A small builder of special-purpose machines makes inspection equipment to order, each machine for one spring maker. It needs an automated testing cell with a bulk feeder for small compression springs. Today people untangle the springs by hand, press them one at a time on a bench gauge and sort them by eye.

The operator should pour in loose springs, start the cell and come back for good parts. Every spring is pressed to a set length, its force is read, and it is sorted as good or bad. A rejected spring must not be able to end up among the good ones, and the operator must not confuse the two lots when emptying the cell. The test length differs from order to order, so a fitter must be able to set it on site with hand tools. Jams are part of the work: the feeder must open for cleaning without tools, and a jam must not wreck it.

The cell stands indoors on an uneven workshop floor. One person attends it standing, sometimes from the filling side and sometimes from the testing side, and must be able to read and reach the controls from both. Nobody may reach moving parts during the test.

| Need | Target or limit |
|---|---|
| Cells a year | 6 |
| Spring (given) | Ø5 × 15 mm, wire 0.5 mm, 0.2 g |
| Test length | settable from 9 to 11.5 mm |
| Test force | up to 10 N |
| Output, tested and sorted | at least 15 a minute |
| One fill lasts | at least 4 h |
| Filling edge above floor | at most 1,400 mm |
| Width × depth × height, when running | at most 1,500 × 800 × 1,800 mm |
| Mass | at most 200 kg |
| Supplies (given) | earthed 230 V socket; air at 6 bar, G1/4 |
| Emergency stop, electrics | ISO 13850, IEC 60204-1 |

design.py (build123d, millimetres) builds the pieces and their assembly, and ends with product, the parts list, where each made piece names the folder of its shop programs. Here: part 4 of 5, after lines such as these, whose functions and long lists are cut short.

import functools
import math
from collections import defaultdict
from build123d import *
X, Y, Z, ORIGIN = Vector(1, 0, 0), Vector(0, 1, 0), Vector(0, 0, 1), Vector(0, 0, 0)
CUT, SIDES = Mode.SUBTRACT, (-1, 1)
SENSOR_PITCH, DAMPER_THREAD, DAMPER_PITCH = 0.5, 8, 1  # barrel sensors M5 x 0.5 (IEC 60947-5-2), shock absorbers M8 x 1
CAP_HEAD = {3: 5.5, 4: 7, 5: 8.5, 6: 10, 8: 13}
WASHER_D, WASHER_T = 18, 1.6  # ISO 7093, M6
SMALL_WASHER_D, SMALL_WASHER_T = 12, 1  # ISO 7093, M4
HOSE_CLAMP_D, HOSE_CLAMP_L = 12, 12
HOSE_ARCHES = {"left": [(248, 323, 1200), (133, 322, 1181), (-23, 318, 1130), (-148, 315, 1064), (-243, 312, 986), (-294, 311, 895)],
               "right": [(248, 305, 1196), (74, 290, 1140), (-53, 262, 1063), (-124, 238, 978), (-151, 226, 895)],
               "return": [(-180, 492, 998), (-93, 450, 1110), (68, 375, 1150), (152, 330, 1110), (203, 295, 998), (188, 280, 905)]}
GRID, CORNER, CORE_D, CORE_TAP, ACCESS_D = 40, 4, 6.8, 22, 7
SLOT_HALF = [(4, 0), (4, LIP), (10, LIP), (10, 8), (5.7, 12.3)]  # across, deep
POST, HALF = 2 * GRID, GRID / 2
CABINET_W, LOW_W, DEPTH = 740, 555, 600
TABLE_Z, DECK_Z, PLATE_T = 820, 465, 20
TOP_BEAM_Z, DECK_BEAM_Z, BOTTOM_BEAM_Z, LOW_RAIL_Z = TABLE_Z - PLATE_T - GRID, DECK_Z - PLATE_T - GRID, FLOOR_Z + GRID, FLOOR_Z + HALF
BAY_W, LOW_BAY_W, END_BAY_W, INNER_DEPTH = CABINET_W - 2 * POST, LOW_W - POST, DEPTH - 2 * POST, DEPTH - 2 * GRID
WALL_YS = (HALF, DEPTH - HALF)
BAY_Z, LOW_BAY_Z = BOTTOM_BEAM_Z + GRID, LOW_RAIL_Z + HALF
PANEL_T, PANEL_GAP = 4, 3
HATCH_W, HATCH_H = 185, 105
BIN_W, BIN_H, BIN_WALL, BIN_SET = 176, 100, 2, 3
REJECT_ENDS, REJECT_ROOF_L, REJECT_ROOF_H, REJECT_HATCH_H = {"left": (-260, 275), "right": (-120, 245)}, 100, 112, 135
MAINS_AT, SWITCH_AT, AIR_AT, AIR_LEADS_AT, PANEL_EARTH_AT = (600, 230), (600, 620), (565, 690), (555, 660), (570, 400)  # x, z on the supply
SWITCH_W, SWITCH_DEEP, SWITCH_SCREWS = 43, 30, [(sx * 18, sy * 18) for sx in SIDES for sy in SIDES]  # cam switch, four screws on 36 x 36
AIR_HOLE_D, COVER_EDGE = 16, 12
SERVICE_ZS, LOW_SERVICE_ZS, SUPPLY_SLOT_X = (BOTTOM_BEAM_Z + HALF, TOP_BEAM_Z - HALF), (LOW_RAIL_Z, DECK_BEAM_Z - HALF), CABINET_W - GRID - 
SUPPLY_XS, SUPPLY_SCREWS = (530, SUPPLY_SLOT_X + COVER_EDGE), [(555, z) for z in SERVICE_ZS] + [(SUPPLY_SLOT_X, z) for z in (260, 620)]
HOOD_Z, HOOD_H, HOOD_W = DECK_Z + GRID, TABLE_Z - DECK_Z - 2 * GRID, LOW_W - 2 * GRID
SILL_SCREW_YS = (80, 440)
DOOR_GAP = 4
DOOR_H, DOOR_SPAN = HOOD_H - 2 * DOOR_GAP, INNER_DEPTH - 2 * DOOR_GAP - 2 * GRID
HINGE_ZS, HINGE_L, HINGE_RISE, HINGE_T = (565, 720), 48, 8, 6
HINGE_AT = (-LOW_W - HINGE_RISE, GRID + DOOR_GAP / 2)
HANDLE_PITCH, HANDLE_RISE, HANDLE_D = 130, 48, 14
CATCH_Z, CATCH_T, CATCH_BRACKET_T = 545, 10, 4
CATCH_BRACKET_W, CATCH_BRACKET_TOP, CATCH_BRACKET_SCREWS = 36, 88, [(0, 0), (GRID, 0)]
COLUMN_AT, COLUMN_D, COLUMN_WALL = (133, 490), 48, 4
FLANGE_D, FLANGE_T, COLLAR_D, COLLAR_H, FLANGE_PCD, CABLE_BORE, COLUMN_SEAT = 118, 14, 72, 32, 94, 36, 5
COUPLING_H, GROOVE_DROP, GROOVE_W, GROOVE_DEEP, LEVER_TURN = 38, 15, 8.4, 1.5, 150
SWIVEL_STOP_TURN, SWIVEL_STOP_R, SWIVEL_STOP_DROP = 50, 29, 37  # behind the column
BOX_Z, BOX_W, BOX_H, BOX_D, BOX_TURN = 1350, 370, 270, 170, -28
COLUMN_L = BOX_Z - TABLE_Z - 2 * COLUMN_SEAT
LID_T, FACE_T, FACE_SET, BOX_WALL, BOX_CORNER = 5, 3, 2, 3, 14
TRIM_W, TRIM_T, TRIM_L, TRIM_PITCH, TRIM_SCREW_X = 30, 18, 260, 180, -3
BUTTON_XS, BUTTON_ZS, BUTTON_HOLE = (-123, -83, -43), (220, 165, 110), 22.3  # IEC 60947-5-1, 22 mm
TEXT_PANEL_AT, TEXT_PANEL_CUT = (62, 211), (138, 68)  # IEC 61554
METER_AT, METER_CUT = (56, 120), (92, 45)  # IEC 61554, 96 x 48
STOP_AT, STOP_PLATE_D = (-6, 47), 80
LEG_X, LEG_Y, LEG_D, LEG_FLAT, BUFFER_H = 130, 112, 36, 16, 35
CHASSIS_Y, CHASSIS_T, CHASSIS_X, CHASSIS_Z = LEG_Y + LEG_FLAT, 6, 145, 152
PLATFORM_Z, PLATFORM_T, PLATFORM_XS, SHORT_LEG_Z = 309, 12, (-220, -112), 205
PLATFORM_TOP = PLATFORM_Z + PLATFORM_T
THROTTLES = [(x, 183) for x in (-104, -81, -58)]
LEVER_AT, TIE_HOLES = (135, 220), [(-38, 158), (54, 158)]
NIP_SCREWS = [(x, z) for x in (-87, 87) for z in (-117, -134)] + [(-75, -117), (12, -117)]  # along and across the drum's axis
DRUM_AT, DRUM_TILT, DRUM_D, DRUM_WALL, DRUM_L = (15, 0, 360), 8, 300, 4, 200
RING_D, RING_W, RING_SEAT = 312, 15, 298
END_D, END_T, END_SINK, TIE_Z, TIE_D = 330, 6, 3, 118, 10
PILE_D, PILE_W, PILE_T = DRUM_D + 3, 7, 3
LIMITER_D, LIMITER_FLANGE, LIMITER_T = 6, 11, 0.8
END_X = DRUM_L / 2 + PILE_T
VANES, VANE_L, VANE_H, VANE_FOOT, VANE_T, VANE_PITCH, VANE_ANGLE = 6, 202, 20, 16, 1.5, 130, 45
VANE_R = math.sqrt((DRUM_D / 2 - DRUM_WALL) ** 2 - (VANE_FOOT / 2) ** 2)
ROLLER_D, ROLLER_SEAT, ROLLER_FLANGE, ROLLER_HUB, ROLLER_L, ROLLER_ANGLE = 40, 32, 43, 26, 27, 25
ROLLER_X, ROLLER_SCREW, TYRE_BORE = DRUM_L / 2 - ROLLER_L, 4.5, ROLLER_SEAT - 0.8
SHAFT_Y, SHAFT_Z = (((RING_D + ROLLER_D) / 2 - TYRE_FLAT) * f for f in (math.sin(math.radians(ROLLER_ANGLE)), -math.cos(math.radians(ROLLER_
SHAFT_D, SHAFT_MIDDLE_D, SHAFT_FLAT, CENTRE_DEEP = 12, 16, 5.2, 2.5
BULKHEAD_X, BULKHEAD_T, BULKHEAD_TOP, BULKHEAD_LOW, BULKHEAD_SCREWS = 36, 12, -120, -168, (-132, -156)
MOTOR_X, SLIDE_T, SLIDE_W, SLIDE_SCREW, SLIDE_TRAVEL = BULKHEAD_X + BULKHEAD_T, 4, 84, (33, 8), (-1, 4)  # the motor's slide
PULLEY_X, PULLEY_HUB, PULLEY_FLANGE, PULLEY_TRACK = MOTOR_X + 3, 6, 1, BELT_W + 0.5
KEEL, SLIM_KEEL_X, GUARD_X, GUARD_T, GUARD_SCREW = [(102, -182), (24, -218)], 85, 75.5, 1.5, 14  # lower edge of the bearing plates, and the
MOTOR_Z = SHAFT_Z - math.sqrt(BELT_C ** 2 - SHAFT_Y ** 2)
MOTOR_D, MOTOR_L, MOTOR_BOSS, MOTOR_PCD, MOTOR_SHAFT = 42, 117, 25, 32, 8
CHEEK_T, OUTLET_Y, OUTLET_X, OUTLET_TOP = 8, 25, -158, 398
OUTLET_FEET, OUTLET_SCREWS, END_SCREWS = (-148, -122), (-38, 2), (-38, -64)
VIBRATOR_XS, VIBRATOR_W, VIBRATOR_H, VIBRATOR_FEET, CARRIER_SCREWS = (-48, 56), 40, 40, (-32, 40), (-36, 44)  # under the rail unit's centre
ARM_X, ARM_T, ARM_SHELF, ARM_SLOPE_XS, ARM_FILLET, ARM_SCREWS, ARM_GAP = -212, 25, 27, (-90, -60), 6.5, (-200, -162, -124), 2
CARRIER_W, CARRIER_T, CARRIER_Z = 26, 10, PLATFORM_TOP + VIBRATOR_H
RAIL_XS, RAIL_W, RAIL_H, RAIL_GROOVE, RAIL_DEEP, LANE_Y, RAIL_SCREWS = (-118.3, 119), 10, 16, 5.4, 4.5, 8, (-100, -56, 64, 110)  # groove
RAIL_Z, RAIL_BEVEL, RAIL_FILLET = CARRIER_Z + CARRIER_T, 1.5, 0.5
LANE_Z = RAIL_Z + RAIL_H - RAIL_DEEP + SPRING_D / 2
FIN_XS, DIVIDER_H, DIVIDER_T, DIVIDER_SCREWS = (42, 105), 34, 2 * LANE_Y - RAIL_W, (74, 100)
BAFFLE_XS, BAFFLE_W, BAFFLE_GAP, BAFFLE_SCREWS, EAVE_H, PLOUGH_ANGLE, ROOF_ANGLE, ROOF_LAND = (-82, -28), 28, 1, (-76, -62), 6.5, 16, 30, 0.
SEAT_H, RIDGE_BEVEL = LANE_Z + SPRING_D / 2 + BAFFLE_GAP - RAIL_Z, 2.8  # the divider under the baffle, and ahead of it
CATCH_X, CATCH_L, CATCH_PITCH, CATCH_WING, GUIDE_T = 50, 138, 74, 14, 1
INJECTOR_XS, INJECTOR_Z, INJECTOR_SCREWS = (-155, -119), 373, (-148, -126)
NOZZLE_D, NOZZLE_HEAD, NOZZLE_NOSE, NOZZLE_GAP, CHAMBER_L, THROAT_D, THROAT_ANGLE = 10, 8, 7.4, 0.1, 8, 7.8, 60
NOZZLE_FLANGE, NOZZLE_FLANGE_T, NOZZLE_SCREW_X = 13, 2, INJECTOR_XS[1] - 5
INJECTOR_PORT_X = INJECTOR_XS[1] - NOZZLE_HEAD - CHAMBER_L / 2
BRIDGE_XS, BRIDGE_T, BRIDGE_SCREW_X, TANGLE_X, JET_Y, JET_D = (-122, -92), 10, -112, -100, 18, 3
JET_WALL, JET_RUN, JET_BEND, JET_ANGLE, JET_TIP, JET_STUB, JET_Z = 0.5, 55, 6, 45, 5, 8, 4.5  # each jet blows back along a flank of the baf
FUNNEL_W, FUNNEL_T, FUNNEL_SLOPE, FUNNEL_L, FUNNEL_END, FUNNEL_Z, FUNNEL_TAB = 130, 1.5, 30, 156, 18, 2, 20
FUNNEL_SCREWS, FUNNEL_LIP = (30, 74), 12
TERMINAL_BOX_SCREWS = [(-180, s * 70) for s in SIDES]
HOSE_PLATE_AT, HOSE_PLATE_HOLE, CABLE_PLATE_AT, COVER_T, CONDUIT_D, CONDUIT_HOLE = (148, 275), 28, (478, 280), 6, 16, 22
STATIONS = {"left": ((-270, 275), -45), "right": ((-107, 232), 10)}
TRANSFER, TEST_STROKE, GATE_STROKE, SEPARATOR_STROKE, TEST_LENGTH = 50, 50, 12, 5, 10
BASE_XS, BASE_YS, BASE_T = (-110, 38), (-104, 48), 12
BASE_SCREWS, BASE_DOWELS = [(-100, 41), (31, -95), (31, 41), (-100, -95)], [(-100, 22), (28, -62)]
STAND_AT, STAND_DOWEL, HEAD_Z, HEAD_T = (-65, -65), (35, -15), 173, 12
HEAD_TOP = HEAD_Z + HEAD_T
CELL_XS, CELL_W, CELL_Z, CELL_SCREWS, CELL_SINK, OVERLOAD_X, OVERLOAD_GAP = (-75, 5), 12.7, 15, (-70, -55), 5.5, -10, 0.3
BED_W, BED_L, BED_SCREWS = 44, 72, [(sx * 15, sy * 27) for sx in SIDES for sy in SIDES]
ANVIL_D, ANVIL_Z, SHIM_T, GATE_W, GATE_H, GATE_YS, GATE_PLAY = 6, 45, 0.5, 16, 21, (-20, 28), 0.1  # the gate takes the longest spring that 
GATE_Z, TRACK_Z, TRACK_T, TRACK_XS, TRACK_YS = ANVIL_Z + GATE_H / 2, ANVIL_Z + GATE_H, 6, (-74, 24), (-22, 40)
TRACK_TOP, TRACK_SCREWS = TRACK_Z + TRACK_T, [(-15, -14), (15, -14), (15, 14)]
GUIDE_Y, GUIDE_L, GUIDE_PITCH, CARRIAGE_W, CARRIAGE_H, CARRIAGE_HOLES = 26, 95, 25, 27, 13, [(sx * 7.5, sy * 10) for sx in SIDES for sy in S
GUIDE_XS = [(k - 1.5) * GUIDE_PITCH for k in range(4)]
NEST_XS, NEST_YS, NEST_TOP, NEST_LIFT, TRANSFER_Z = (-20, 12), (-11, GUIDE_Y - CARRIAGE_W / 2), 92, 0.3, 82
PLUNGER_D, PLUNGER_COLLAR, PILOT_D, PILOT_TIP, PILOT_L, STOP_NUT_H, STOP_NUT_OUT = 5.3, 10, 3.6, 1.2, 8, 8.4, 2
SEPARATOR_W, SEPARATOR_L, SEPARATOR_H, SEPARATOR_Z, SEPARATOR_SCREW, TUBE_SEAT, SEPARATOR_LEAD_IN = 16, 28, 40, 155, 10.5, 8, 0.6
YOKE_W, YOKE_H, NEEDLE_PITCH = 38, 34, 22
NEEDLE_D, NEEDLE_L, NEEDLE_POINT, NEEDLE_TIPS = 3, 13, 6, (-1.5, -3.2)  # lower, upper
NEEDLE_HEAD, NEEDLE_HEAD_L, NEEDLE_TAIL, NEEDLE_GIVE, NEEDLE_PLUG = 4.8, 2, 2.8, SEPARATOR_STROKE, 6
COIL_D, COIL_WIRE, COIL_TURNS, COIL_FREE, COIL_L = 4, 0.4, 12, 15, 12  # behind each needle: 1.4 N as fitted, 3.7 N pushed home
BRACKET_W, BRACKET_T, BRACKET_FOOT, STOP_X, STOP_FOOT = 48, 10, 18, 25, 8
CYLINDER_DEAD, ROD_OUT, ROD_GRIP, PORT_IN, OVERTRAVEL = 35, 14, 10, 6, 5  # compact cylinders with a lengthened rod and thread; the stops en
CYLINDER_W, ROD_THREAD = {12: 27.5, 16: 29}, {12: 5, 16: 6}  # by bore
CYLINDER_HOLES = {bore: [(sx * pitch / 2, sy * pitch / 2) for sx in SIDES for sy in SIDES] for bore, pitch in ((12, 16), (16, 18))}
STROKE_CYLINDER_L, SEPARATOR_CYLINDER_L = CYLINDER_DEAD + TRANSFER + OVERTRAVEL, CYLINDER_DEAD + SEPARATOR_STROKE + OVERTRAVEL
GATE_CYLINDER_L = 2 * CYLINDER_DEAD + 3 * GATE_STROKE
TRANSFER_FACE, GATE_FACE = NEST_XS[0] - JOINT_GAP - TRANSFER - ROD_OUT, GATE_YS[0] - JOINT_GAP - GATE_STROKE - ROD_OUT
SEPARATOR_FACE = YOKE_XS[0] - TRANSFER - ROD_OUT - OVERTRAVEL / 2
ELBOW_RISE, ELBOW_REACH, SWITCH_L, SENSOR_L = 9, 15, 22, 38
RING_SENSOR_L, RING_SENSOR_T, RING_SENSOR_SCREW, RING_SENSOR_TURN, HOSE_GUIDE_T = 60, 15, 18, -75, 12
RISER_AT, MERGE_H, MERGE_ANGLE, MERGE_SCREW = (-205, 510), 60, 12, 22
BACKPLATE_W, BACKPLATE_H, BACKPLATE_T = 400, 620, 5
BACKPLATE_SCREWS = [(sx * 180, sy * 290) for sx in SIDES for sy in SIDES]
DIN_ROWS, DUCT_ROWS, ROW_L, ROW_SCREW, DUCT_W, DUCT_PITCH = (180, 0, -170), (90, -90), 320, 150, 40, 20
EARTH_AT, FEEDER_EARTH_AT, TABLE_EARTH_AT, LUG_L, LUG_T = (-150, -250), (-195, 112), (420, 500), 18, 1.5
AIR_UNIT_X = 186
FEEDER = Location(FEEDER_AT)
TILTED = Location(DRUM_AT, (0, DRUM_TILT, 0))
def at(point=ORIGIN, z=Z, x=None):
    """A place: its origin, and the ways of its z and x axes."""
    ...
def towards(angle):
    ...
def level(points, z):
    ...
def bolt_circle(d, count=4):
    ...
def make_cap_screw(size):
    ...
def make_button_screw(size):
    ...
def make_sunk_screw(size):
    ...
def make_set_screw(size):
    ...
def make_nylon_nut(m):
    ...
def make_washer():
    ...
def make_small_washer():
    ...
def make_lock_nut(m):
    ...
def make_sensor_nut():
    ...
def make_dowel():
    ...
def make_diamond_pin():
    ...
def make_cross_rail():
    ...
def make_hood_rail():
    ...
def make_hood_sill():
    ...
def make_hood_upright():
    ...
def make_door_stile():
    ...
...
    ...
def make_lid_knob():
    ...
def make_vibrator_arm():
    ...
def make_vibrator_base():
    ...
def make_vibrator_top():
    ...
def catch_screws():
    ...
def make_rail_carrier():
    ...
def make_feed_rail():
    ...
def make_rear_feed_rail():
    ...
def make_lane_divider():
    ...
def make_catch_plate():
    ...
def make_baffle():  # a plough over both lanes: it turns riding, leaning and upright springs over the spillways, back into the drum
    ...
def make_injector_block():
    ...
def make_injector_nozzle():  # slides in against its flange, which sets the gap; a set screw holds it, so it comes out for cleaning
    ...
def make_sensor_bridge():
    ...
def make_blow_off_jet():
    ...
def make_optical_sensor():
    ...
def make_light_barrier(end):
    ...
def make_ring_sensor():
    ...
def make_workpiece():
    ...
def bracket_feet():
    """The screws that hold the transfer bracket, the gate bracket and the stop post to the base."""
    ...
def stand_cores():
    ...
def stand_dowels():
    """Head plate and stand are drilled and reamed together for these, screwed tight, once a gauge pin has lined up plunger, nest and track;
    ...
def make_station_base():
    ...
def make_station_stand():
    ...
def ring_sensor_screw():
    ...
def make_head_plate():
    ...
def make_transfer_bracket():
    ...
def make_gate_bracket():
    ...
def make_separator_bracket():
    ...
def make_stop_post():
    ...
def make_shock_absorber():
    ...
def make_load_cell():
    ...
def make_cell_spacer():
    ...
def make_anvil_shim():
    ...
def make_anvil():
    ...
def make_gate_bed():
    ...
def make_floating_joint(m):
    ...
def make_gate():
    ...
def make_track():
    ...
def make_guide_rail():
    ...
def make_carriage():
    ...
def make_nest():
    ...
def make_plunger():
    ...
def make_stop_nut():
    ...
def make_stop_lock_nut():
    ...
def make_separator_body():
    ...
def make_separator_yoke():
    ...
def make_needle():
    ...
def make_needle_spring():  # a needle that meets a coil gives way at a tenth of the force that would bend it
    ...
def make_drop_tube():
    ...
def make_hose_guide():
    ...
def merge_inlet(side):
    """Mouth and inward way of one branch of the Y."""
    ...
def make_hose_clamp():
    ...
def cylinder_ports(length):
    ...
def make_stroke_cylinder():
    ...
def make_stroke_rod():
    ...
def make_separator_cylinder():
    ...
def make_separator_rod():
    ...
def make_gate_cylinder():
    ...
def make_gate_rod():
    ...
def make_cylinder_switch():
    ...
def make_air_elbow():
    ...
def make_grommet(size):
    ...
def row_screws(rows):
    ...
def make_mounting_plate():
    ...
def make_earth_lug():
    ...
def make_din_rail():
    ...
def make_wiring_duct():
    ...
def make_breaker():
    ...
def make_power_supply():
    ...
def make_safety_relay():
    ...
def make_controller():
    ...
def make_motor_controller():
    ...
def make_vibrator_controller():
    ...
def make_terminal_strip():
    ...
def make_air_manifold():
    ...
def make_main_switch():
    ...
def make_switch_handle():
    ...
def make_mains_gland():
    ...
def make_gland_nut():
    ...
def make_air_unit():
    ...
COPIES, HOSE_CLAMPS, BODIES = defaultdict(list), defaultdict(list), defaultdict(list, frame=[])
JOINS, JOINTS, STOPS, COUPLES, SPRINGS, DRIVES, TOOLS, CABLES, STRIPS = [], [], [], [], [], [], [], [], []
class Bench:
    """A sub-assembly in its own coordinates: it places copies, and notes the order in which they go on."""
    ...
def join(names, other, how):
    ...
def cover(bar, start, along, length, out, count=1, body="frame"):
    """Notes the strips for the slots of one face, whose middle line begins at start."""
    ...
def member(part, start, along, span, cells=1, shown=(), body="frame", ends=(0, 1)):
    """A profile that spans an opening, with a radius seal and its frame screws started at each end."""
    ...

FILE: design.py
def build_hood(cell):
    """The hood's profiles slide together along the slots of its four long rails."""
    hood, low, high, xs, reach = Bench("hood"), DECK_Z + HALF, TABLE_Z - HALF, (HALF - LOW_W, -HALF), LOW_W + GRID
    walls, roof_clamps, clamp_xs, long_rails = [], [], [-LOW_W / 2 + s * 150 for s in SIDES], []
    for y, out in zip(WALL_YS, (-Y, Y)):
        wall = Bench(f"hood wall at {y:g}")
        uprights = [member(make_hood_upright(), (x, y, HOOD_Z), Z, HOOD_H, shown=[out] + [-Y] * (out == Y and x < -GRID)) for x in xs]
        held = [name for u, x, way in zip(uprights, xs, (X, -X)) for name in u.clamps(u.bar, [Vector(x, y, HOOD_Z + HOOD_H / 2) + way * HALF], way, Z)]
        for z, way in ((low, Z), (high, -Z)):
            bar, = wall.put(make_hood_rail(), at((-LOW_W, y, z), X, Z), way=-X)
            held += wall.clamps(bar, [Vector(x, y, z) + way * HALF for x in clamp_xs], way, X)
            cover(bar, Vector(-LOW_W, y, z) + out * HALF, X, LOW_W, out)
            long_rails.append((bar, y, z))
            if z == low:
                wall.take(uprights[1], X)
        join(held, *wall.put(make_wall_pane(), at((GRID - LOW_W, y, HOOD_Z), -Y, X), way=-X, travel=reach), "clamp")
        wall.take(uprights[0], -X, 80)
        walls.append(wall)
    sills = [member(make_hood_sill(), (x, GRID, low), Y, INNER_DEPTH, shown=shown) for x, shown in zip(xs, ([-X, X], [-X]))]
    tops = [member(make_cross_rail(), (x, GRID, high), Y, INNER_DEPTH, shown=shown) for x, shown in zip(xs, ([-X], []))]
    for top, x, way in zip(tops, xs, (X, -X)):
        roof_clamps += top.clamps(top.bar, [Vector(x, DEPTH / 2, high) + way * HALF], way, Y)
    for bench, way in ((walls[0], Z), (sills[1], X), (tops[1], X), (walls[1], -X)):
        hood.take(bench, way, 80)
    for (bar, y, z), way in zip(long_rails[1::2], (Y, -Y)):
        roof_clamps += hood.clamps(bar, [Vector(x, y, z) + way * HALF for x in clamp_xs], way, X)
    join(roof_clamps, *hood.put(make_roof_pane(), Pos(GRID - LOW_W, GRID, high), way=-X, travel=reach), "clamp")
    for bench in (sills[0], tops[0]):
        hood.take(bench, -X, 80)
    for bar, y, z in long_rails:
        join(hood.put(make_end_cap(), at((-LOW_W, y, z), -X), way=-X), bar, "press")
    catch = hood.within(at((GRID - LOW_W + CATCH_T + 15, DEPTH - GRID, low), -Y, X))
    catch.nuts(level(CATCH_BRACKET_SCREWS, 0), Z, X)
    switch = catch.aside("door switch")
    switch.put(make_switch_bracket())
    switch.put(make_door_switch(), Pos(0, CATCH_Z - low, CATCH_BRACKET_T))
    switch.screw(make_cap_screw("M4x30"), [(0, CATCH_Z - low + s * 15, CATCH_BRACKET_T + 26) for s in SIDES], -Z)
    catch.take(switch)
    catch.screw(make_button_screw("M6x14"), level(CATCH_BRACKET_SCREWS, CATCH_BRACKET_T), -Z)
    cell.take(hood, Z, 400)
    cell.put(make_cap_screw("M6x40"), *[Pos(x, y, HOOD_Z - SLOT_HALF[-1][1]) for x in xs for y in SILL_SCREW_YS], travel=140, then=X * -reach)


def build_door(cell):
    door, x, y0, z0 = Bench("door", body="door"), HALF - LOW_W, GRID + DOOR_GAP, HOOD_Z + DOOR_GAP
    ys, middle = (y0 + HALF, y0 + GRID + DOOR_SPAN + HALF), z0 + DOOR_H / 2
    rails = [member(make_door_rail(), (x, y0 + GRID, z), Y, DOOR_SPAN, shown=[-X, X], body="door") for z in (z0 + HALF, z0 + DOOR_H - HALF)]
    held = [name for rail, z, way in zip(rails, (z0 + GRID, z0 + DOOR_H - GRID), (Z, -Z)) for name in rail.clamps(rail.bar, [(x, DEPTH / 2, z)], way, Y)]
    for y, way in zip(ys, (Y, -Y)):
        stile, = door.put(make_door_stile(), Pos(x, y, z0))
        held += door.clamps(stile, [Vector(x, y, middle) + way * HALF], way, Z)
        if way == Y:
            cover(stile, (x + HALF, y, z0), Z, DOOR_H, X, body="door")
            door.take(rails[0], -Z, 80)
    join(held, *door.put(make_door_pane(), at((x, y0 + GRID, z0 + GRID), X, Y), travel=DOOR_H), "clamp")
    door.take(rails[1], Z, 80)
    for bench, part, places, spots, out, thick, size in (
            (door, make_door_handle(), [at((-LOW_W, ys[1], middle), -X, Z)], [(-LOW_W, ys[1], middle + s * (HANDLE_PITCH / 2 + 16)) for s in SIDES], -X, HINGE_T, "M6x16"),
            (door, make_door_magnet(), [at((x + HALF, ys[1], CATCH_Z), X, Z)], [(x + HALF, ys[1], CATCH_Z)], X, CATCH_T, "M6x20"),
            (door, make_hinge_door_leaf(), [Pos(*HINGE_AT, z) for z in HINGE_ZS], [(-LOW_W, ys[0], z) for z in HINGE_ZS], -X, HINGE_T, "M6x16"),
            (cell, make_hinge_frame_leaf(), [Pos(*HINGE_AT, z) for z in HINGE_ZS], [(-LOW_W, HALF, z) for z in HINGE_ZS], -X, HINGE_T, "M6x16")):
        bench.nuts(spots, out, Z)
        if bench is cell:
            door.put(part, *places, way=-Z, travel=30, body="frame")
            cell.take(door, -X, 100)
        else:
            door.put(part, *places, way=out)
        bench.screw(make_sunk_screw(size), [Vector(p) + out * thick for p in spots], -out)
    # It swings by hand and lifts off its pins once it is open; shut, the 30 N magnet of its switch holds it
    cell.joint("door", "hinge", (*HINGE_AT, middle), Z, range=[0, 110], holds_by="hand", lifts_off=True)
    STOPS.append({"joint": "door", "at": 0, "between": ["Door magnet-1", "Door switch-1"]})


BOX = Location((*COLUMN_AT, BOX_Z), (0, 0, BOX_TURN))
BOX_FACE = at((0, FACE_SET - BOX_D / 2, 0), -Y, X)


def swivel_range():
    edge = Vector(COLUMN_D / 2 + 4, CAP_HEAD[4] / 2)
    apart = edge.get_angle(X) + math.degrees(math.acos((SWIVEL_STOP_R ** 2 + edge.length ** 2 - (CAP_HEAD[5] / 2) ** 2) / (2 * SWIVEL_STOP_R * edge.length)))
    return [round(SWIVEL_STOP_TURN - LEVER_TURN - BOX_TURN + turn, 1) for turn in (apart, 360 - apart)]


def build_control_box(cell):
    column = cell.within(Location((*COLUMN_AT, TABLE_Z)))
    column.put(make_column_foot())
    column.screw(make_sunk_screw("M8x30"), level(bolt_circle(FLANGE_PCD), FLANGE_T), -Z)
    column.put(make_column(), Pos(0, 0, COLUMN_SEAT))
    way = towards(SWIVEL_STOP_TURN)  # two screw heads meet to end the swivel and spare the cables
    fixed, = column.screw(make_cap_screw("M4x6"), [Z * (COLUMN_SEAT + COLUMN_L - SWIVEL_STOP_DROP) + way * COLUMN_D / 2], -way)
    for way in (X, Y):
        column.screw(make_set_screw("M8x12"), [way * COLLAR_D / 2 + Z * (FLANGE_T + 8)], -way)

    box = Bench("control box", BOX, "control box")
    face = box.aside("front plate", BOX_FACE)
    face.put(make_box_front())
    spots = [Pos(x, z) for z in BUTTON_ZS for x in BUTTON_XS] + [Pos(*STOP_AT)]
    for label, holder in zip(*[face.put(part, *spots[:8]) for part in (make_label_holder(), make_label())][::-1]):
        join([label], holder, "glue")
    face.put(make_stop_plate(), spots[9])
    # Control on, air on, start; feeder, auto or hand, stop; step, reset, spare; emergency stop
    for part, spot in zip((make_button("white"), make_button("white"), make_button("green"), make_button("black"), make_selector(), make_button("red"),
                           make_button("black"), make_button("blue"), make_blanking_plug(), make_stop_button()), spots):
        face.put(part, spot, travel=70)
        face.put(make_device_ring(), spot * Pos(0, 0, -FACE_T), way=-Z)
    for spot, (w, h), parts in ((TEXT_PANEL_AT, TEXT_PANEL_CUT, (make_text_panel(), make_text_display(), make_text_keys())), (METER_AT, METER_CUT, (make_force_meter(), make_meter_display()))):
        case, *fronts = face.step([face.set(part, Pos(*spot))[0] for part in parts], Z, 110)
        join(fronts, case, "glue")  # window and keys come bonded into the unit as it is sold
        join(face.put(make_panel_clip(f"{w}x{h}"), Pos(*spot, -FACE_T), way=-Z, travel=110), case, "clamp")
    box.put(make_swivel_coupling())
    moving, = box.screw(make_cap_screw("M5x8"), [towards(LEVER_TURN) * SWIVEL_STOP_R - Z * COUPLING_H], Z)
    STOPS.extend({"joint": "control box", "at": end, "between": [moving, fixed]} for end in swivel_range())
    box.put(make_box_bottom())
    box.screw(make_cap_screw("M6x16"), level(bolt_circle(FLANGE_PCD), LID_T), -Z)
    for s in SIDES:
        side = box.aside(f"box side {s}", Location((0, 0, BOX_H / 2), (0, 90 - 90 * s, 0)))
        side.put(make_box_side())
        trim = side.within(Pos((BOX_W - TRIM_W) / 2, -BOX_D / 2))
        bar, = trim.put(make_box_trim(), way=-Y)
        for out in (Z, -Z):
            join(trim.put(make_trim_cap(), at(out * TRIM_L / 2, out, X * out.Z), way=out), bar, "press")
        side.screw(make_button_screw("M4x12"), [((BOX_W - TRIM_W) / 2 + TRIM_SCREW_X, 4 - BOX_D / 2, k * TRIM_PITCH / 2) for k in SIDES], -Y)
        box.take(side)
    box.screw(make_sunk_screw("M5x16"), level(box_ports(), 0), Z)
    box.take(face, Z, BOX_H)
    box.put(make_box_back(), at((0, BOX_D / 2 - FACE_SET, 0), Y, -X), travel=BOX_H)
    box.put(make_box_top(), Pos(0, 0, BOX_H - LID_T))
    box.screw(make_sunk_screw("M5x16"), level(box_ports(), BOX_H), -Z)
    cell.take(box)
    out = towards(LEVER_TURN)
    cell.within(BOX, "control box").put(make_swivel_lever(), at(out * (COLUMN_D / 2 - GROOVE_DEEP + 40) - Z * (COLUMN_SEAT + GROOVE_DROP), out, -Z), way=out)
    cell.joint("control box", "hinge", (*COLUMN_AT, BOX_Z - COUPLING_H / 2), Z, range=swivel_range(), holds_by=["Swivel lever-1", "Column-1"])


def fit_grommets(bench, wall, d, thick, points, out):
    join(bench.put(make_grommet(f"{d}x{thick}"), *[at(p, out) for p in points], way=out), wall, "snap")


def fit_hose_clamp(bench, holder, hose, mouth, out):
    HOSE_CLAMPS[hose] += bench.put(make_hose_clamp(), at(mouth, out), way=out, travel=30)
    join(HOSE_CLAMPS[hose][-1:], holder, "press")


def fit_rear_cover(cell, part, screws, **way_in):
    spots = [Vector(x, DEPTH, z) for x, z in screws]
    for spot in spots:
        cell.nuts([spot], Y, Z if spot.X == SUPPLY_SLOT_X else X)
    cell.put(part, flat(DEPTH), way=Y, **way_in)
    cell.put(make_washer(), *[at(p + Y * PANEL_T, Y) for p in spots], way=Y)
    cell.screw(make_button_screw("M6x16"), [p + Y * (PANEL_T + WASHER_T) for p in spots], -Y)


def fit_earth_lug(spot, then=None):
    spot.put(make_earth_lug(), then=then)
    spot.put(make_button_screw("M4x6"), Pos(0, 0, LUG_T), then=then)


def fit_locked(bench, part, place, nut, nut_z):
    """Screws a threaded unit in with its lock nut, which then bears on the face at nut_z of the unit."""
    unit = bench.aside(f"{part.label} {len(COPIES[part.label]) + 1} with nut", place)
    name, = unit.put(part)
    unit.put(nut, Pos(0, 0, nut_z), way=-Z)
    bench.within(place).take(unit, Z, 40)
    return name


def flat(y):
    """The place of a plate that is drawn flat and stands along the feeder, with its underside at y."""
    return at((0, y, 0), -Y, X)


def axial(x, y=0, z=0, way=X):
    """The place of a round piece or cross plate whose z runs along the drum's axis."""
    return at((x, y, z), way, Z.cross(way))


def build_drum_drive(feeder):
    drive = feeder.aside("drum drive", TILTED)
    shafts = {"front shaft": -SHAFT_Y, "rear shaft": SHAFT_Y}
    drive.put(make_motor_plate(), axial(BULKHEAD_X))
    slide = drive.aside("motor on its slide", axial(MOTOR_X, 0, MOTOR_Z))
    slide.put(make_motor_slide())
    motor = slide.step(slide.set(make_drum_motor()) + slide.set(make_motor_shaft(), Rot(0, 0, 90), body="motor"), -Z, 40)
    slide.screw(make_button_screw("M4x10"), level(bolt_circle(MOTOR_PCD), SLIDE_T), -Z)
    drive.take(slide)
    drive.screw(make_button_screw("M5x16"), [(MOTOR_X + SLIDE_T, s * SLIDE_SCREW[0], MOTOR_Z + SLIDE_SCREW[1]) for s in SIDES], -X)
    for body, y in shafts.items():
        shaft = drive.aside(body, body=body)
        bar, = shaft.put(make_roller_shaft(), at((0, y, SHAFT_Z), X, Z))
        for s in SIDES:
            seat = axial(s * BULKHEAD_X, y, SHAFT_Z, X * s)
            join(shaft.step(shaft.set(make_bearing_inner_ring(), seat) + shaft.set(make_bearing_outer_ring(), seat, body="frame"), X * s, 80)[:1], bar, "press")
        drive.take(shaft, -X, 80)
    drive.put(make_bearing_plate(), axial(-BULKHEAD_X, way=-X), way=-X, travel=80)
    wheels, belts = [], []
    for body, bore, flat_at, y, z in (*((body, SHAFT_D, SHAFT_FLAT, y, SHAFT_Z) for body, y in shafts.items()), ("motor", MOTOR_SHAFT, MOTOR_SHAFT / 2 - 1, 0, MOTOR_Z)):
        wheel = drive.within(Pos(PULLEY_X, y, z), body)
        wheels += wheel.put(make_pulley(bore), at(ORIGIN, X, Z), way=X)
        wheel.screw(make_set_screw("M4x6"), [(PULLEY_HUB / 2, 0, flat_at + 6)], -Z)
    for k, s in enumerate(SIDES, 1):  # with the slide up, each belt has 2 mm of slack: it is hung in its track and pushed on to the plain pulley
        x = PULLEY_X + PULLEY_HUB + k * (PULLEY_FLANGE + PULLEY_TRACK) - PULLEY_TRACK / 2
        belts += drive.set(make_belt(), at((x, s * SHAFT_Y / 2, (SHAFT_Z + MOTOR_Z) / 2), X, Vector(0, s * SHAFT_Y, SHAFT_Z - MOTOR_Z)))
        drive.steps.append({"put": belts[-1:], "in_place": "wound"})
    drive.put(make_belt_guard(), axial(GUARD_X, way=-X), way=-Z)
    drive.screw(make_button_screw("M4x6"), [(BULKHEAD_X + BULKHEAD_T / 2, s * GUARD_SCREW, KEEL[1][1] - GUARD_T) for s in SIDES], Z)
    for body, y in shafts.items():
        for s in SIDES:
            roller = drive.aside(f"roller {s} of the {body}", at((s * ROLLER_X, y, SHAFT_Z), X * s, Z), body)
            hub, = roller.put(make_roller())
            tyre = roller.put(make_roller_tyre(), Pos(0, 0, ROLLER_L - RING_W - 0.5))
            join(tyre, hub, "press")
            drive.take(roller, X * s)
            drive.within(body=body).screw(make_set_screw("M4x6"), [(s * (ROLLER_X + ROLLER_SCREW), y, SHAFT_Z + SHAFT_FLAT + 6)], -Z)
        drive.joint(body, "hinge", (0, y, SHAFT_Z), X)
    drive.joint("motor", "hinge", (MOTOR_X, 0, MOTOR_Z), X)
    COUPLES.extend([{"follows": "rear shaft", "drive": "drum", "between": [*tyre, "Running ring-2"], "friction": True},
                    {"follows": "motor", "drive": "rear shaft", "between": [wheels[2], wheels[1]], "belt": belts[1]},
                    {"follows": "front shaft", "drive": "motor", "between": [wheels[0], wheels[2]], "belt": belts[0]}])
    drive.joint("drum", "hinge", ORIGIN, X)
    # 110 rpm x 40 / 312 = 14 rpm; wipers and fill ask 0.5 and 1.5 N m. Above 0.9 N m empty, or 2.2 with 2 kg in it, the drum starts to climb its rear tyres;
    # the hold-down rollers stop it there without pressing it on them, and they slip or the motor's current limit is reached. The rating is that of the filled drum
    DRIVES.append({"joint": "drum", "by": motor, "rated": 3, "peak": 4.5, "speed": 6 * 110 * ROLLER_D // RING_D, "brake": False})
    return drive


def build_rail_unit(outlet):
    """The rails on their vibrator, and that on its arm."""
    unit, lanes = outlet.aside("rail unit"), [s * LANE_Y for s in SIDES]
    rails, foot = unit.within(body="rails"), Pos(0, 0, PLATFORM_TOP)
    vibrator = unit.step(unit.set(make_vibrator_base(), foot) + rails.set(make_vibrator_top(), foot), Z, 40)
    rails.put(make_rail_carrier(), Pos(0, 0, CARRIER_Z))
    rails.screw(make_sunk_screw("M5x16"), [(x, 0, RAIL_Z) for x in CARRIER_SCREWS], -Z)
    for rail, y in zip((make_feed_rail(), make_rear_feed_rail()), lanes):
        rails.put(rail, Pos(0, y, RAIL_Z))
    rails.put(make_lane_divider(), Pos(0, 0, RAIL_Z) * flat(0))
    rails.screw(make_sunk_screw("M3x16"), [(x, y, CARRIER_Z) for x in RAIL_SCREWS for y in lanes] + [(x, 0, CARRIER_Z) for x in DIVIDER_SCREWS], Z)
    rails.put(make_baffle(), Pos(0, 0, RAIL_Z + SEAT_H))
    rails.screw(make_sunk_screw("M3x35"), [(x, 0, CARRIER_Z) for x in BAFFLE_SCREWS], Z)
    for s in SIDES:
        y, z = s * CARRIER_W / 2, CARRIER_Z + CARRIER_T / 2
        rails.put(make_catch_plate(), at((CATCH_X, y, z), Y * s, X * -s), way=Y * s)
        rails.screw(make_button_screw("M3x8"), [(x, y + s * GUIDE_T, z) for x in catch_screws()], Y * -s)
    unit.put(make_vibrator_arm(), flat(ARM_T / 2), way=-Z)
    unit.screw(make_sunk_screw("M4x35"), [(x, 0, PLATFORM_TOP - ARM_SHELF) for x in VIBRATOR_FEET], Z)
    unit.joint("rails", "slide", (sum(VIBRATOR_XS) / 2, 0, CARRIER_Z), X, range=[-0.25, 0.25])
    DRIVES.append({"joint": "rails", "by": vibrator, "rated": 40, "peak": 60, "speed": 80, "brake": False})
    return unit


def fit_injectors(feeder):
    lanes = [s * LANE_Y for s in SIDES]
    for rail, y in zip(("Feed rail-1", "Rear feed rail-1"), lanes):
        join(feeder.put(make_workpiece(), *[at((x + y, y, LANE_Z), X) for x in (-10, 20, 65)], body="rails"), rail, "rests")
    injector = feeder.aside("injectors")
    body, = injector.put(make_injector_block())
    injector.put(make_injector_nozzle(), *[at((INJECTOR_XS[1], y, LANE_Z), -X) for y in lanes], way=X)
    injector.screw(make_set_screw("M3x6"), [(NOZZLE_SCREW_X, y, LANE_Z - NOZZLE_D / 2 - 6) for y in lanes], Z)
    for side, y in zip(STATIONS, lanes[::-1]):
        fit_hose_clamp(injector, body, f"{side} feed", (INJECTOR_XS[0], y, LANE_Z), -X)
    injector.put(make_air_elbow(), *[at((INJECTOR_PORT_X, y, OUTLET_TOP), Z, -X) for y in lanes])
    feeder.take(injector, -X)
    bridge = feeder.within(Pos(0, 0, OUTLET_TOP))
    bridge.put(make_sensor_bridge(), way=Z, travel=30)
    for s in SIDES:
        feeder.screw(make_sunk_screw("M4x14"), [(x, s * (OUTLET_Y + CHEEK_T), LANE_Z) for x in INJECTOR_SCREWS], Y * -s)
        bridge.screw(make_sunk_screw("M4x16"), [(BRIDGE_SCREW_X, s * (OUTLET_Y + CHEEK_T / 2), BRIDGE_T)], -Z)
        bridge.put(make_blow_off_jet(), at((BRIDGE_XS[0] - JET_STUB, s * JET_Y, JET_Z), X.cross(Vector(0, -s * 0.55, -0.85)).normalized(), X), way=X, travel=53)
        bridge.screw(make_set_screw("M3x4"), [(BRIDGE_SCREW_X, s * JET_Y, BRIDGE_T)], -Z)
        fit_locked(bridge, make_optical_sensor(), Pos(TANGLE_X, s * LANE_Y, -3), make_sensor_nut(), BRIDGE_T + 3)

def screw_end_plate(plate, spots):
    plate.put(make_compression_limiter(), *[Pos(x, y, END_SINK) for x, y in spots], way=-Z, travel=20)
    plate.screw(make_button_screw("M4x12"), level(spots, END_SINK - LIMITER_T), Z)


def fit_hold_downs(plate, end):
    """Two rollers stand just clear of the running ring, and keep the drum in its cradle when it jams."""
    for k, (x, y) in enumerate(hold_downs(), 1):
        name, ear, shoulder = f"{end} hold-down {k}", plate.within(Pos(x, y)), Pos(0, 0, -SMALL_WASHER_T)
        ear.put(make_small_washer(), shoulder, way=-Z, travel=20)
        ear.step(ear.set(make_hold_down_stud(), shoulder) + ear.set(make_hold_down_roller(), shoulder, body=name), -Z, 30)
        ear.put(make_small_washer(), Pos(0, 0, END_T), travel=20)
        ear.put(make_nylon_nut(4), Pos(0, 0, END_T + SMALL_WASHER_T), travel=20)
        ear.joint(name, "hinge", Z * -6, Z)


def build_drum(feeder):
    drum = feeder.aside("drum", TILTED * axial(0), "drum")
    shell, = drum.put(make_drum_shell())
    for s in SIDES:
        join(drum.put(make_running_ring(), at(Z * s * (DRUM_L / 2 - RING_W), Z * s), way=Z * s), shell, "glue")
    for k in range(VANES):
        out = towards((k + 0.5) * 360 / VANES)
        spots = [Z * s * VANE_PITCH / 2 for s in SIDES]
        drum.put(make_vane(), at(out * VANE_R, -out, Z), way=-out, travel=20)
        drum.screw(make_button_screw("M3x10"), [p + out * DRUM_D / 2 for p in spots], -out)
        drum.put(make_nylon_nut(3), *[at(p + out * (VANE_R - VANE_T), -out, Z) for p in spots], way=-out, travel=20)
    lift = [(TILTED * Pos(*move)).position - TILTED.position for move in ((0, 0, 1.8), (20, 0, 0), (0, 0, 6))]  # over the rollers' flanges, and out from under the hold-downs
    feeder.take(drum, path=[*lift, X * DRUM_L])

    # The funnel end comes off as one, without tools: a knob and two levers
    end = feeder.aside("funnel end")
    plate = end.within(TILTED * axial(END_X))
    disc, = plate.put(make_funnel_end_plate())
    end.put(make_end_cheek(), flat(CHASSIS_Y), flat(CHEEK_T - CHASSIS_Y), way=X)
    screw_end_plate(plate, [(s * (CHASSIS_Y - CHEEK_T / 2), y) for s in SIDES for y in END_SCREWS])
    fit_hold_downs(plate, "funnel")
    join(plate.put(make_drum_wiper(), Pos(0, 0, -PILE_T), way=-Z), disc, "glue")
    funnel = end.within(TILTED * Location((END_X + END_T + 2 * FUNNEL_T, 0, FUNNEL_Z), (0, -FUNNEL_SLOPE - DRUM_TILT, 0)) * Pos(0, 0, -2 * FUNNEL_T))
    hopper, = funnel.put(make_funnel(), way=X)
    spots = [(s * funnel_screw_y(), FUNNEL_Z + y) for s in SIDES for y in FUNNEL_SCREWS]
    screw_end_plate(plate, spots)
    plate.put(make_nylon_nut(4), *[Pos(x, y, END_T + FUNNEL_T) for x, y in spots])
    corner = funnel_rim()[0]
    lid = funnel.aside("funnel lid", Location((corner.X, 0, corner.Y), (0, FUNNEL_SLOPE, 0)))
    join(lid.put(make_funnel_lid()), hopper, "rests")
    lid.put(make_lid_knob(), Pos(-16, 0, FUNNEL_T))
    lid.screw(make_button_screw("M4x8"), [(-16, 0, 0)], Z)
    feeder.take(end, X)
    feeder.within(TILTED).screw(make_end_knob(), [(END_X + END_T, 0, TIE_Z)], -X)
    feeder.take(lid, path=[Z * 3, X * FUNNEL_L])
    for s in SIDES:
        feeder.put(make_end_lever(), at((LEVER_AT[0], s * (CHASSIS_Y + CHASSIS_T), LEVER_AT[1]), Y * s, Vector(0.25, 0, 1)), way=Y * s)


def build_feeder(cell):
    """Screws that shake or turn and have no lock nut get medium thread locker, here and on the stations. Liquid locker crazes polycarbonate, so screws
    that touch plastics have a dry nylon patch instead."""
    feeder = Bench("feeder", FEEDER)
    feeder.take(build_drum_drive(feeder))
    for s in SIDES:
        side, outside = feeder.aside(f"side {s} of the chassis"), s * (CHASSIS_Y + CHASSIS_T)
        side.put(make_side_plate(), flat(max(s * CHASSIS_Y, outside)))
        for part, x in ((make_tall_leg(), -LEG_X), (make_short_leg(), LEG_X)):
            side.put(part, Location((x, s * LEG_Y, 0), (0, 0, 90 + 90 * s)), way=Y * -s)
            side.put(make_leg_buffer(), Pos(x, s * LEG_Y), way=-Z)
        screws = [(x, outside, z) for x, z in chassis_screws()]
        side.screw(make_button_screw("M5x16"), screws[:-4], Y * -s)
        guard = side.within(TILTED)
        guard.put(make_nip_guard(), at(Y * s * CHASSIS_Y, Y * -s, X * s), way=Y * -s)
        guard.screw(make_button_screw("M3x12"), [(x, outside, z) for x, z in NIP_SCREWS], Y * -s)
        guard.put(make_nylon_nut(3), *[at((x, s * (CHASSIS_Y - GUARD_T), z), Y * -s, Z) for x, z in NIP_SCREWS], way=Y * -s, travel=20)
        if s < 0:
            side.put(make_throttle_valve(), *[at((x, -CHASSIS_Y, z), -Y) for x, z in THROTTLES], way=Y)
            side.put(make_throttle_knob(), *[at((x, outside, z), -Y) for x, z in THROTTLES], way=-Y)
        feeder.take(side, Y * s)
        feeder.screw(make_button_screw("M5x16"), screws[-4:], Y * -s)

    outlet = feeder.aside("outlet")
    outlet.put(make_platform(), Pos(0, 0, PLATFORM_Z))
    outlet.put(make_outlet_cheek(), flat(-OUTLET_Y), flat(OUTLET_Y + CHEEK_T))
    outlet.screw(make_sunk_screw("M4x20"), [(x, s * (OUTLET_Y + CHEEK_T / 2), PLATFORM_Z) for x in OUTLET_FEET for s in SIDES], Z)
    plate = outlet.within(TILTED * axial(-END_X, way=-X))
    disc, = plate.put(make_outlet_end_plate(), way=-Z)
    screw_end_plate(plate, [(s * (OUTLET_Y + CHEEK_T / 2), y) for s in SIDES for y in OUTLET_SCREWS])
    fit_hold_downs(plate, "outlet")
    join(plate.put(make_drum_wiper(), Pos(0, 0, -PILE_T), way=-Z), disc, "glue")
    outlet.take(build_rail_unit(outlet), X, 150)
    outlet.screw(make_sunk_screw("M6x25"), [(x, 0, PLATFORM_Z) for x in ARM_SCREWS], Z)
    fit_earth_lug(outlet.within(at((*FEEDER_EARTH_AT, PLATFORM_Z), -Z, X)))
    outlet.put(make_terminal_box(), Pos(0, 0, PLATFORM_Z), way=-Z)
    outlet.screw(make_sunk_screw("M5x20"), level(TERMINAL_BOX_SCREWS, PLATFORM_TOP), -Z)
    plate.put(make_tie_rod(), Pos(0, TIE_Z, -END_X), way=-Z)
    plate.screw(make_end_knob(), [(0, TIE_Z, END_T)], -Z)
    feeder.take(outlet, Z, 150)
    feeder.screw(make_sunk_screw("M8x25"), [(-LEG_X, s * LEG_Y, PLATFORM_TOP) for s in SIDES], -Z)
    fit_injectors(feeder)
    build_drum(feeder)
    cell.take(feeder)
    cell.within(FEEDER).screw(make_cap_screw("M8x30"), [(sx * LEG_X, sy * LEG_Y, -PLATE_T) for sx in SIDES for sy in SIDES], Z)


# The four cylinders of a station: front face (z along the rod, ports on y), bore, length, and the way that the tubes leave in the station
CYLINDERS = {
    "transfer": (at((TRANSFER_FACE, 0, TRANSFER_Z), X, Y), 16, STROKE_CYLINDER_L, -Y),
    "gate": (at((0, GATE_FACE, GATE_Z), Y, -X), 12, GATE_CYLINDER_L, towards(-120)),
    "separator": (at((SEPARATOR_FACE, 0, SEPARATOR_Z), X, -Y), 12, SEPARATOR_CYLINDER_L, -Y),
    "test": (at((0, 0, HEAD_TOP), -Z, Y), 16, STROKE_CYLINDER_L, Y)}


def switch_spots(bore, length):
    """Where the leads leave the switches of a cylinder, one for each of its positions."""
    spots = [(-1, -SWITCH_L - 6), (1, 6 - length)] + [(1, -(length + SWITCH_L) / 2)] * (length == GATE_CYLINDER_L)
    return [Vector(s * (CYLINDER_W[bore] / 2 - 2.25), 0, z) for s, z in spots]


def fit_cylinder(bench, side, axis, case, piston, plate_t, travel, force, speed, out=0, floating=False):
    """Screws a cylinder to the plate that is on the bench, and enters its slide and its drive."""
    (place, bore, length, tubes), name = CYLINDERS[axis], f"{side} {axis}"
    own = bench.aside(name + " cylinder", place)
    unit = own.step(own.set(case) + own.set(piston, Pos(0, 0, out), body=name), Z, 60)
    leave = (place.inverse() * Location(place.position + tubes)).position
    own.put(make_air_elbow(), *[at((0, CYLINDER_W[bore] / 2, z), Y, leave) for z in cylinder_ports(length)], way=Y)
    for spot in switch_spots(bore, length):
        join(own.put(make_cylinder_switch(), Location(spot), way=X * math.copysign(1, spot.X)), unit[0], "clamp")
    bench.within(place).take(own, -Z)
    bench.within(place).screw(make_sunk_screw(f"M4x{plate_t + 8}"), level(CYLINDER_HOLES[bore], plate_t), -Z)
    bench.within(place, name).put(make_lock_nut(ROD_THREAD[bore]), at(Z * (out + ROD_OUT), -Z), travel=20)  # the thread sets where the stroke lies
    if floating:
        bench.within(place, name).put(make_floating_joint(ROD_THREAD[bore]), Pos(0, 0, out + ROD_OUT), travel=20)
    own.joint(name, "slide", ORIGIN, Z, range=travel)
    DRIVES.append({"joint": name, "by": unit, "rated": force[0], "peak": force[1], "speed": speed, "brake": False})


def build_station(cell, side):
    station = Bench(f"{side} station", station_place(side))
    base, = station.put(make_station_base())
    for s, hose in zip(SIDES, ("reject", "good")):
        fit_hose_clamp(station, base, f"{side} {hose}", (0, s * GATE_STROKE, 0), -Z)

    cell_unit = station.aside(f"{side} load cell", Pos(0, 0, CELL_Z))
    cell_unit.put(make_load_cell())
    cell_unit.put(make_anvil_shim(), Pos(0, 0, CELL_W))
    cell_unit.put(make_anvil(), Pos(0, 0, CELL_W + SHIM_T))
    cell_unit.screw(make_button_screw("M3x20"), [ORIGIN], Z)
    station.put(make_cell_spacer(), Pos(0, 0, BASE_T))
    station.take(cell_unit)
    station.screw(make_cap_screw("M5x20"), [(x, 0, CELL_SINK) for x in CELL_SCREWS], Z)
    station.screw(make_set_screw("M4x12"), [(OVERLOAD_X, 0, CELL_Z - OVERLOAD_GAP - 12)], Z)  # overload stop
    station.put(make_gate_bed())
    station.screw(make_sunk_screw("M5x20"), level(BED_SCREWS, 0), Z)
    for s, end in zip(SIDES, ("sender", "receiver")):
        fit_locked(station, make_light_barrier(end), at((s * (GATE_W / 2 + 0.5), 0, GATE_Z), X * s), make_sensor_nut(), (BED_W - GATE_W) / 2 - 0.5)
    station.put(make_air_elbow(), at((-BED_W / 2, GATE_STROKE, GATE_Z), -X, Y), way=-X, travel=20)

    gate = station.aside(f"{side} gate unit")
    gate.put(make_gate_bracket(), CYLINDERS["gate"][0])
    fit_cylinder(gate, side, "gate", make_gate_cylinder(), make_gate_rod(), BRACKET_T, [-GATE_STROKE, GATE_STROKE], (45, 68), 80, out=GATE_STROKE, floating=True)
    station.put(make_gate(), Pos(0, 0, GATE_Z), body=f"{side} gate")
    station.take(gate, Z, 80)
    station.screw(make_sunk_screw("M5x20"), level(bracket_feet()[1::3], 0), Z)

    station.put(make_track(), Pos(0, 0, TRACK_Z))
    station.screw(make_sunk_screw("M4x16"), level(TRACK_SCREWS, TRACK_TOP), -Z)
    slide = station.within(Pos(-TRANSFER, 0), f"{side} transfer")
    station.put(make_guide_rail(), Pos(-TRANSFER / 2, GUIDE_Y, TRACK_TOP))
    station.screw(make_cap_screw("M3x8"), [(x - TRANSFER / 2, GUIDE_Y, TRACK_TOP + 3.5) for x in GUIDE_XS], -Z)
    slide.put(make_carriage(), Pos(0, GUIDE_Y, TRACK_TOP), way=-X)
    pusher = station.aside(f"{side} transfer unit")
    pusher.put(make_transfer_bracket(), CYLINDERS["transfer"][0])
    fit_cylinder(pusher, side, "transfer", make_stroke_cylinder(), make_stroke_rod(), BRACKET_T, [0, TRANSFER], (90, 121), 300, floating=True)
    nest, = slide.put(make_nest())
    slide.screw(make_cap_screw("M3x10"), [(x, GUIDE_Y + y, NEST_TOP) for x, y in CARRIAGE_HOLES], -Z)
    station.take(pusher, Z, 100)
    station.screw(make_sunk_screw("M5x20"), level(bracket_feet()[::3], 0), Z)
    station.put(make_stop_post(), at((STOP_X, 0, TRANSFER_Z), X, Y), way=X)
    station.screw(make_sunk_screw("M5x20"), level(bracket_feet()[2::3], 0), Z)
    damper = fit_locked(station, make_shock_absorber(), at((NEST_XS[1], 0, TRANSFER_Z), X), make_lock_nut(DAMPER_THREAD), STOP_X + BRACKET_T - NEST_XS[1])
    STOPS.append({"joint": slide.body, "at": TRANSFER, "between": [nest, damper]})
    stand, = station.put(make_station_stand(), Location((*STAND_AT, BASE_T)), travel=120)
    station.screw(make_sunk_screw("M8x30"), level(stand_cores(), 0), Z)

    separator = station.aside(f"{side} separator unit")
    separator.put(make_separator_bracket(), CYLINDERS["separator"][0])
    fit_cylinder(separator, side, "separator", make_separator_cylinder(), make_separator_rod(), BRACKET_T, [0, SEPARATOR_STROKE], (30, 68), 50, out=OVERTRAVEL / 2)
    yoke = separator.aside(f"{side} yoke with needles", Pos(-TRANSFER, 0, SEPARATOR_Z), f"{side} separator")
    frame, = yoke.put(make_separator_yoke())
    body, = yoke.put(make_separator_body(), body="frame")
    for s, tip, which in zip(SIDES, NEEDLE_TIPS, ("lower", "upper")):  # the upper needle holds the second spring before the lower one frees the first
        name, bore, back = f"{side} {which} needle", yoke.within(at((tip, 0, s * NEEDLE_PITCH / 2), X * -s)), Z * (NEEDLE_L + NEEDLE_HEAD_L)
        needle, = bore.put(make_needle(), travel=40, body=name)
        coil, = bore.put(make_needle_spring(), Location(back), travel=30)
        plug, = bore.screw(make_set_screw(f"M6x{NEEDLE_PLUG}"), [back + Z * (COIL_L + NEEDLE_PLUG)], -Z)
        bore.joint(name, "slide", Z * NEEDLE_L, Z, on=yoke.body, range=[0, NEEDLE_GIVE])
        SPRINGS.append({"copy": coil, "from": [name, bore.point(back)], "to": [yoke.body, bore.point(back + Z * COIL_L)]})
        STOPS.extend({"joint": name, "at": end, "between": [needle, other]} for end, other in ((0, frame), (NEEDLE_GIVE, plug)))
    separator.take(yoke, X)
    join(separator.put(make_drop_tube(), Pos(-TRANSFER, 0, NEST_TOP + 1), way=-Z), body, "glue")
    STOPS.extend({"joint": yoke.body, "at": end, "between": [frame, body]} for end in (0, SEPARATOR_STROKE))

    head = station.aside(f"{side} head")
    fit_hose_clamp(head, *head.put(make_head_plate(), Pos(0, 0, HEAD_Z)), f"{side} feed", (-TRANSFER, 0, HEAD_TOP), Z)
    head.take(separator, -Z)
    head.screw(make_sunk_screw("M3x20"), [(-TRANSFER, s * SEPARATOR_SCREW, HEAD_TOP) for s in SIDES], -Z)
    head.screw(make_sunk_screw("M5x20"), [(SEPARATOR_FACE + BRACKET_T / 2, s * BRACKET_FOOT, HEAD_TOP) for s in SIDES], -Z)
    fit_cylinder(head, side, "test", make_stroke_cylinder(), make_stroke_rod(), HEAD_T, [0, TEST_STROKE], (90, 121), 150)
    JOINTS[-1]["after"] = {slide.body: TRANSFER}
    ram = head.aside(f"{side} plunger with nuts", body=f"{side} test")
    plunger, = ram.put(make_plunger())
    stop, = ram.put(make_stop_nut(), Pos(0, 0, NEST_TOP + TEST_STROKE), travel=40)
    ram.put(make_stop_lock_nut(), Pos(0, 0, NEST_TOP + TEST_STROKE + STOP_NUT_H), travel=40)
    head.take(ram, -Z)
    STOPS.append({"joint": ram.body, "at": TEST_STROKE, "between": [stop, nest]})
    top = HEAD_TOP + STROKE_CYLINDER_L
    head.put(make_hose_guide(), Pos(0, 0, top))
    head.screw(make_cap_screw("M4x20"), level(CYLINDER_HOLES[16][::3], top + HOSE_GUIDE_T), -Z)
    station.take(head, Z, 100)
    station.screw(make_button_screw("M8x30"), level(stand_cores(), HEAD_TOP), -Z)
    join(station.put(make_dowel(), *[Pos(x, y, HEAD_Z - HEAD_T) for x, y in stand_dowels()], travel=26), stand, "press")
    station.put(make_ring_sensor(), Location((-TRANSFER, 0, HEAD_TOP + RING_SENSOR_T / 2), (0, 0, RING_SENSOR_TURN)), way=-X)
    station.screw(make_cap_screw("M4x25"), [ring_sensor_screw() + Z * (HEAD_TOP + RING_SENSOR_T)], -Z)
    TOOLS.append({"on": plunger, "at": station.point((0, 0, ANVIL_Z + TEST_LENGTH + TEST_STROKE)), "payload_kg": 0.01})
    TOOLS.append({"on": nest, "at": slide.point((0, 0, TRANSFER_Z)), "payload_kg": 0.01})

    cell.take(station, Z, 320)
    deck = cell.within(station.frame)
    spots = level(BASE_DOWELS, -BASE_T)
    for pin, spot in zip((make_dowel(), make_diamond_pin()), spots):
        join(deck.put(pin, at(spot, Z, spots[1] - spots[0]), travel=26), "Station plate-1", "press")
    deck.screw(make_cap_screw("M6x25"), level(BASE_SCREWS, BASE_T), -Z, then=Z * 320)


BACKPLATE = at((CABINET_W - GRID - BACKPLATE_T, DEPTH / 2, (BOTTOM_BEAM_Z + TOP_BEAM_Z) / 2), -X, -Y)
RAIL_UNITS = {"breaker": (make_breaker, 0, -110), "supply": (make_power_supply, 0, -40), "vibrator": (make_vibrator_controller, 0, 40), "safety": (make_safety_relay, 0, 100),
              "controller": (make_controller, 1, -40), "motor": (make_motor_controller, 1, 100), "terminals": (make_terminal_strip, 2, -60), "air": (make_air_manifold, 2, 100)}


def build_electrics(cell):
    board = Bench("mounting plate", BACKPLATE)
    board.put(make_mounting_plate())
    rails = board.put(make_din_rail(), *[Pos(0, y) for y in DIN_ROWS])
    board.put(make_wiring_duct(), *[Pos(0, y) for y in DUCT_ROWS])
    board.screw(make_button_screw("M4x6"), level(row_screws(DIN_ROWS + DUCT_ROWS), 1), -Z)
    fit_earth_lug(board.within(Pos(*EARTH_AT)))
    for make, row, x in RAIL_UNITS.values():
        join(board.put(make(), Pos(x, DIN_ROWS[row]), way=X, travel=ROW_L), rails[row], "clamp")
    wall = cell.within(BACKPLATE)
    wall.nuts(level(BACKPLATE_SCREWS, -BACKPLATE_T), Z, X)
    cell.take(board, path=[X * -60, Z * TABLE_Z])
    wall.screw(make_button_screw("M6x16"), level(BACKPLATE_SCREWS, 0), -Z, then=Z * TABLE_Z)
    fit_rear_cover(cell, make_supply_panel(), SUPPLY_SCREWS)
    fit_grommets(cell, "Supply panel-1", AIR_HOLE_D, PANEL_T, [(x, DEPTH + PANEL_T, z) for x, z in (AIR_AT, AIR_LEADS_AT)], Y)
    fit_earth_lug(cell.within(at((PANEL_EARTH_AT[0], DEPTH, PANEL_EARTH_AT[1]), -Y, -Z)), then=Z * TABLE_Z)
    rear = cell.within(at((0, DEPTH + PANEL_T, 0), Y, X))
    switch = rear.within(Pos(SWITCH_AT[0], -SWITCH_AT[1]))
    switch.put(make_main_switch(), Pos(0, 0, -PANEL_T), way=-Z, then=Z * TABLE_Z)
    switch.put(make_switch_handle())
    switch.screw(make_button_screw("M4x16"), level(SWITCH_SCREWS, 4), -Z)
    rear.put(make_mains_gland(), Pos(MAINS_AT[0], -MAINS_AT[1]))
    rear.put(make_gland_nut(), at((MAINS_AT[0], -MAINS_AT[1], -PANEL_T), -Z), way=-Z, travel=60, then=Z * TABLE_Z)
    air = cell.within(at((AIR_UNIT_X, DEPTH, TOP_BEAM_Z + HALF), Y, -X))
    air.nuts([(s * 83, 0, 0) for s in SIDES], Z, X)
    air.put(make_air_unit())
    air.screw(make_sunk_screw("M6x16"), [(s * 83, 0, HINGE_T) for s in SIDES], -Z)


def snap_in_strips(cell):
    for bar, start, along, length, out, body in STRIPS:
        in_use = start.X == SUPPLY_SLOT_X or start.Z in (TOP_BEAM_Z + HALF, *SERVICE_ZS, *LOW_SERVICE_ZS)  # by the rear covers and the air unit
        if start.Y != DEPTH or not in_use:
            join(cell.put(make_cover_strip(length), at(start, out, along), way=out, travel=10, body=body), bar, "snap")


# ---------------------------------------------------------------- Hoses, tubes and cables

WIRE, GREY_WIRE, AIR_TUBE = "black rubber", "#77797a plastic", "#202428 plastic"


def lead(d, finish, *corners, sweep=8, box_points=0):
    """A cable in straight runs; each corner is rounded over sweep diameters, or as far as its runs allow. Its first box_points lie in the control box."""
    corners = [Vector(c) for c in corners]
    runs = [b - a for a, b in zip(corners, corners[1:])]
    room = [run.length * (0.85 if k in (0, len(runs) - 1) else 0.48) for k, run in enumerate(runs)]
    points = [(corners[0], runs[0])]
    for k, corner in enumerate(corners[1:-1]):
        back = min(sweep * d, room[k], room[k + 1])
        points += [(corner - runs[k].normalized() * back, runs[k]), (corner + runs[k + 1].normalized() * back, runs[k + 1])]
    points.append((corners[-1], runs[-1]))
    CABLES.append({"d": d, "finish": finish, "through": [["control box" if k < box_points else "frame", p, way.normalized()] for k, (p, way) in enumerate(points)]})


@functools.cache
def hose_ways():
    """Points and ways of each spring hose: straight between its first two and its last two points, arched through the others."""
    f, (hx, hy), routes = Bench("feeder", FEEDER).point, HOSE_PLATE_AT, {}
    for side, branch in zip(STATIONS, SIDES):
        s, lane = Bench(side, station_place(side)).point, -branch * LANE_Y
        routes[f"{side} feed"] = [f((INJECTOR_XS[0] + HOSE_CLAMP_L, lane, LANE_Z)), f((INJECTOR_XS[0] - 10, lane, LANE_Z)), *HOSE_ARCHES[side],
                                  s((-TRANSFER, 0, TABLE_Z - DECK_Z - 10)), s((-TRANSFER, 0, HEAD_Z))]
        mouth, way = merge_inlet(branch)
        mouth, start = mouth + Vector(*RISER_AT, DECK_Z - PLATE_T), s((0, GATE_STROKE, -70))
        routes[f"{side} good"] = [s((0, GATE_STROKE, BASE_T)), start, (start + mouth) / 2 - Z * 135, mouth - way * 2, mouth + way * (HOSE_CLAMP_L + 1)]
        start, end = s((0, -GATE_STROKE, -50)), Vector(*REJECT_ENDS[side], LOW_BAY_Z + BIN_H + 3)
        routes[f"{side} reject"] = [s((0, -GATE_STROKE, BASE_T)), start, (start + end + Z * 20) / 2, end + Z * 20, end]
    outlet = Vector(hx + HOSE_PLATE_HOLE, hy)
    routes["return"] = [(*RISER_AT, DECK_Z - PLATE_T - HOSE_CLAMP_L - 1), (*RISER_AT, TABLE_Z), *HOSE_ARCHES["return"], outlet + Z * (TABLE_Z + COVER_T + 2), outlet + Z * (BAY_Z + HATCH_H - 2)]
    for name, route in routes.items():
        points = [Vector(p) for p in route]
        runs = [(b - a).normalized() for a, b in zip(points, points[1:])]
        routes[name] = points, [runs[0]] * 2 + [(a + b).normalized() for a, b in zip(runs[1:-2], runs[2:-1])] + [runs[-1]] * 2
    return routes
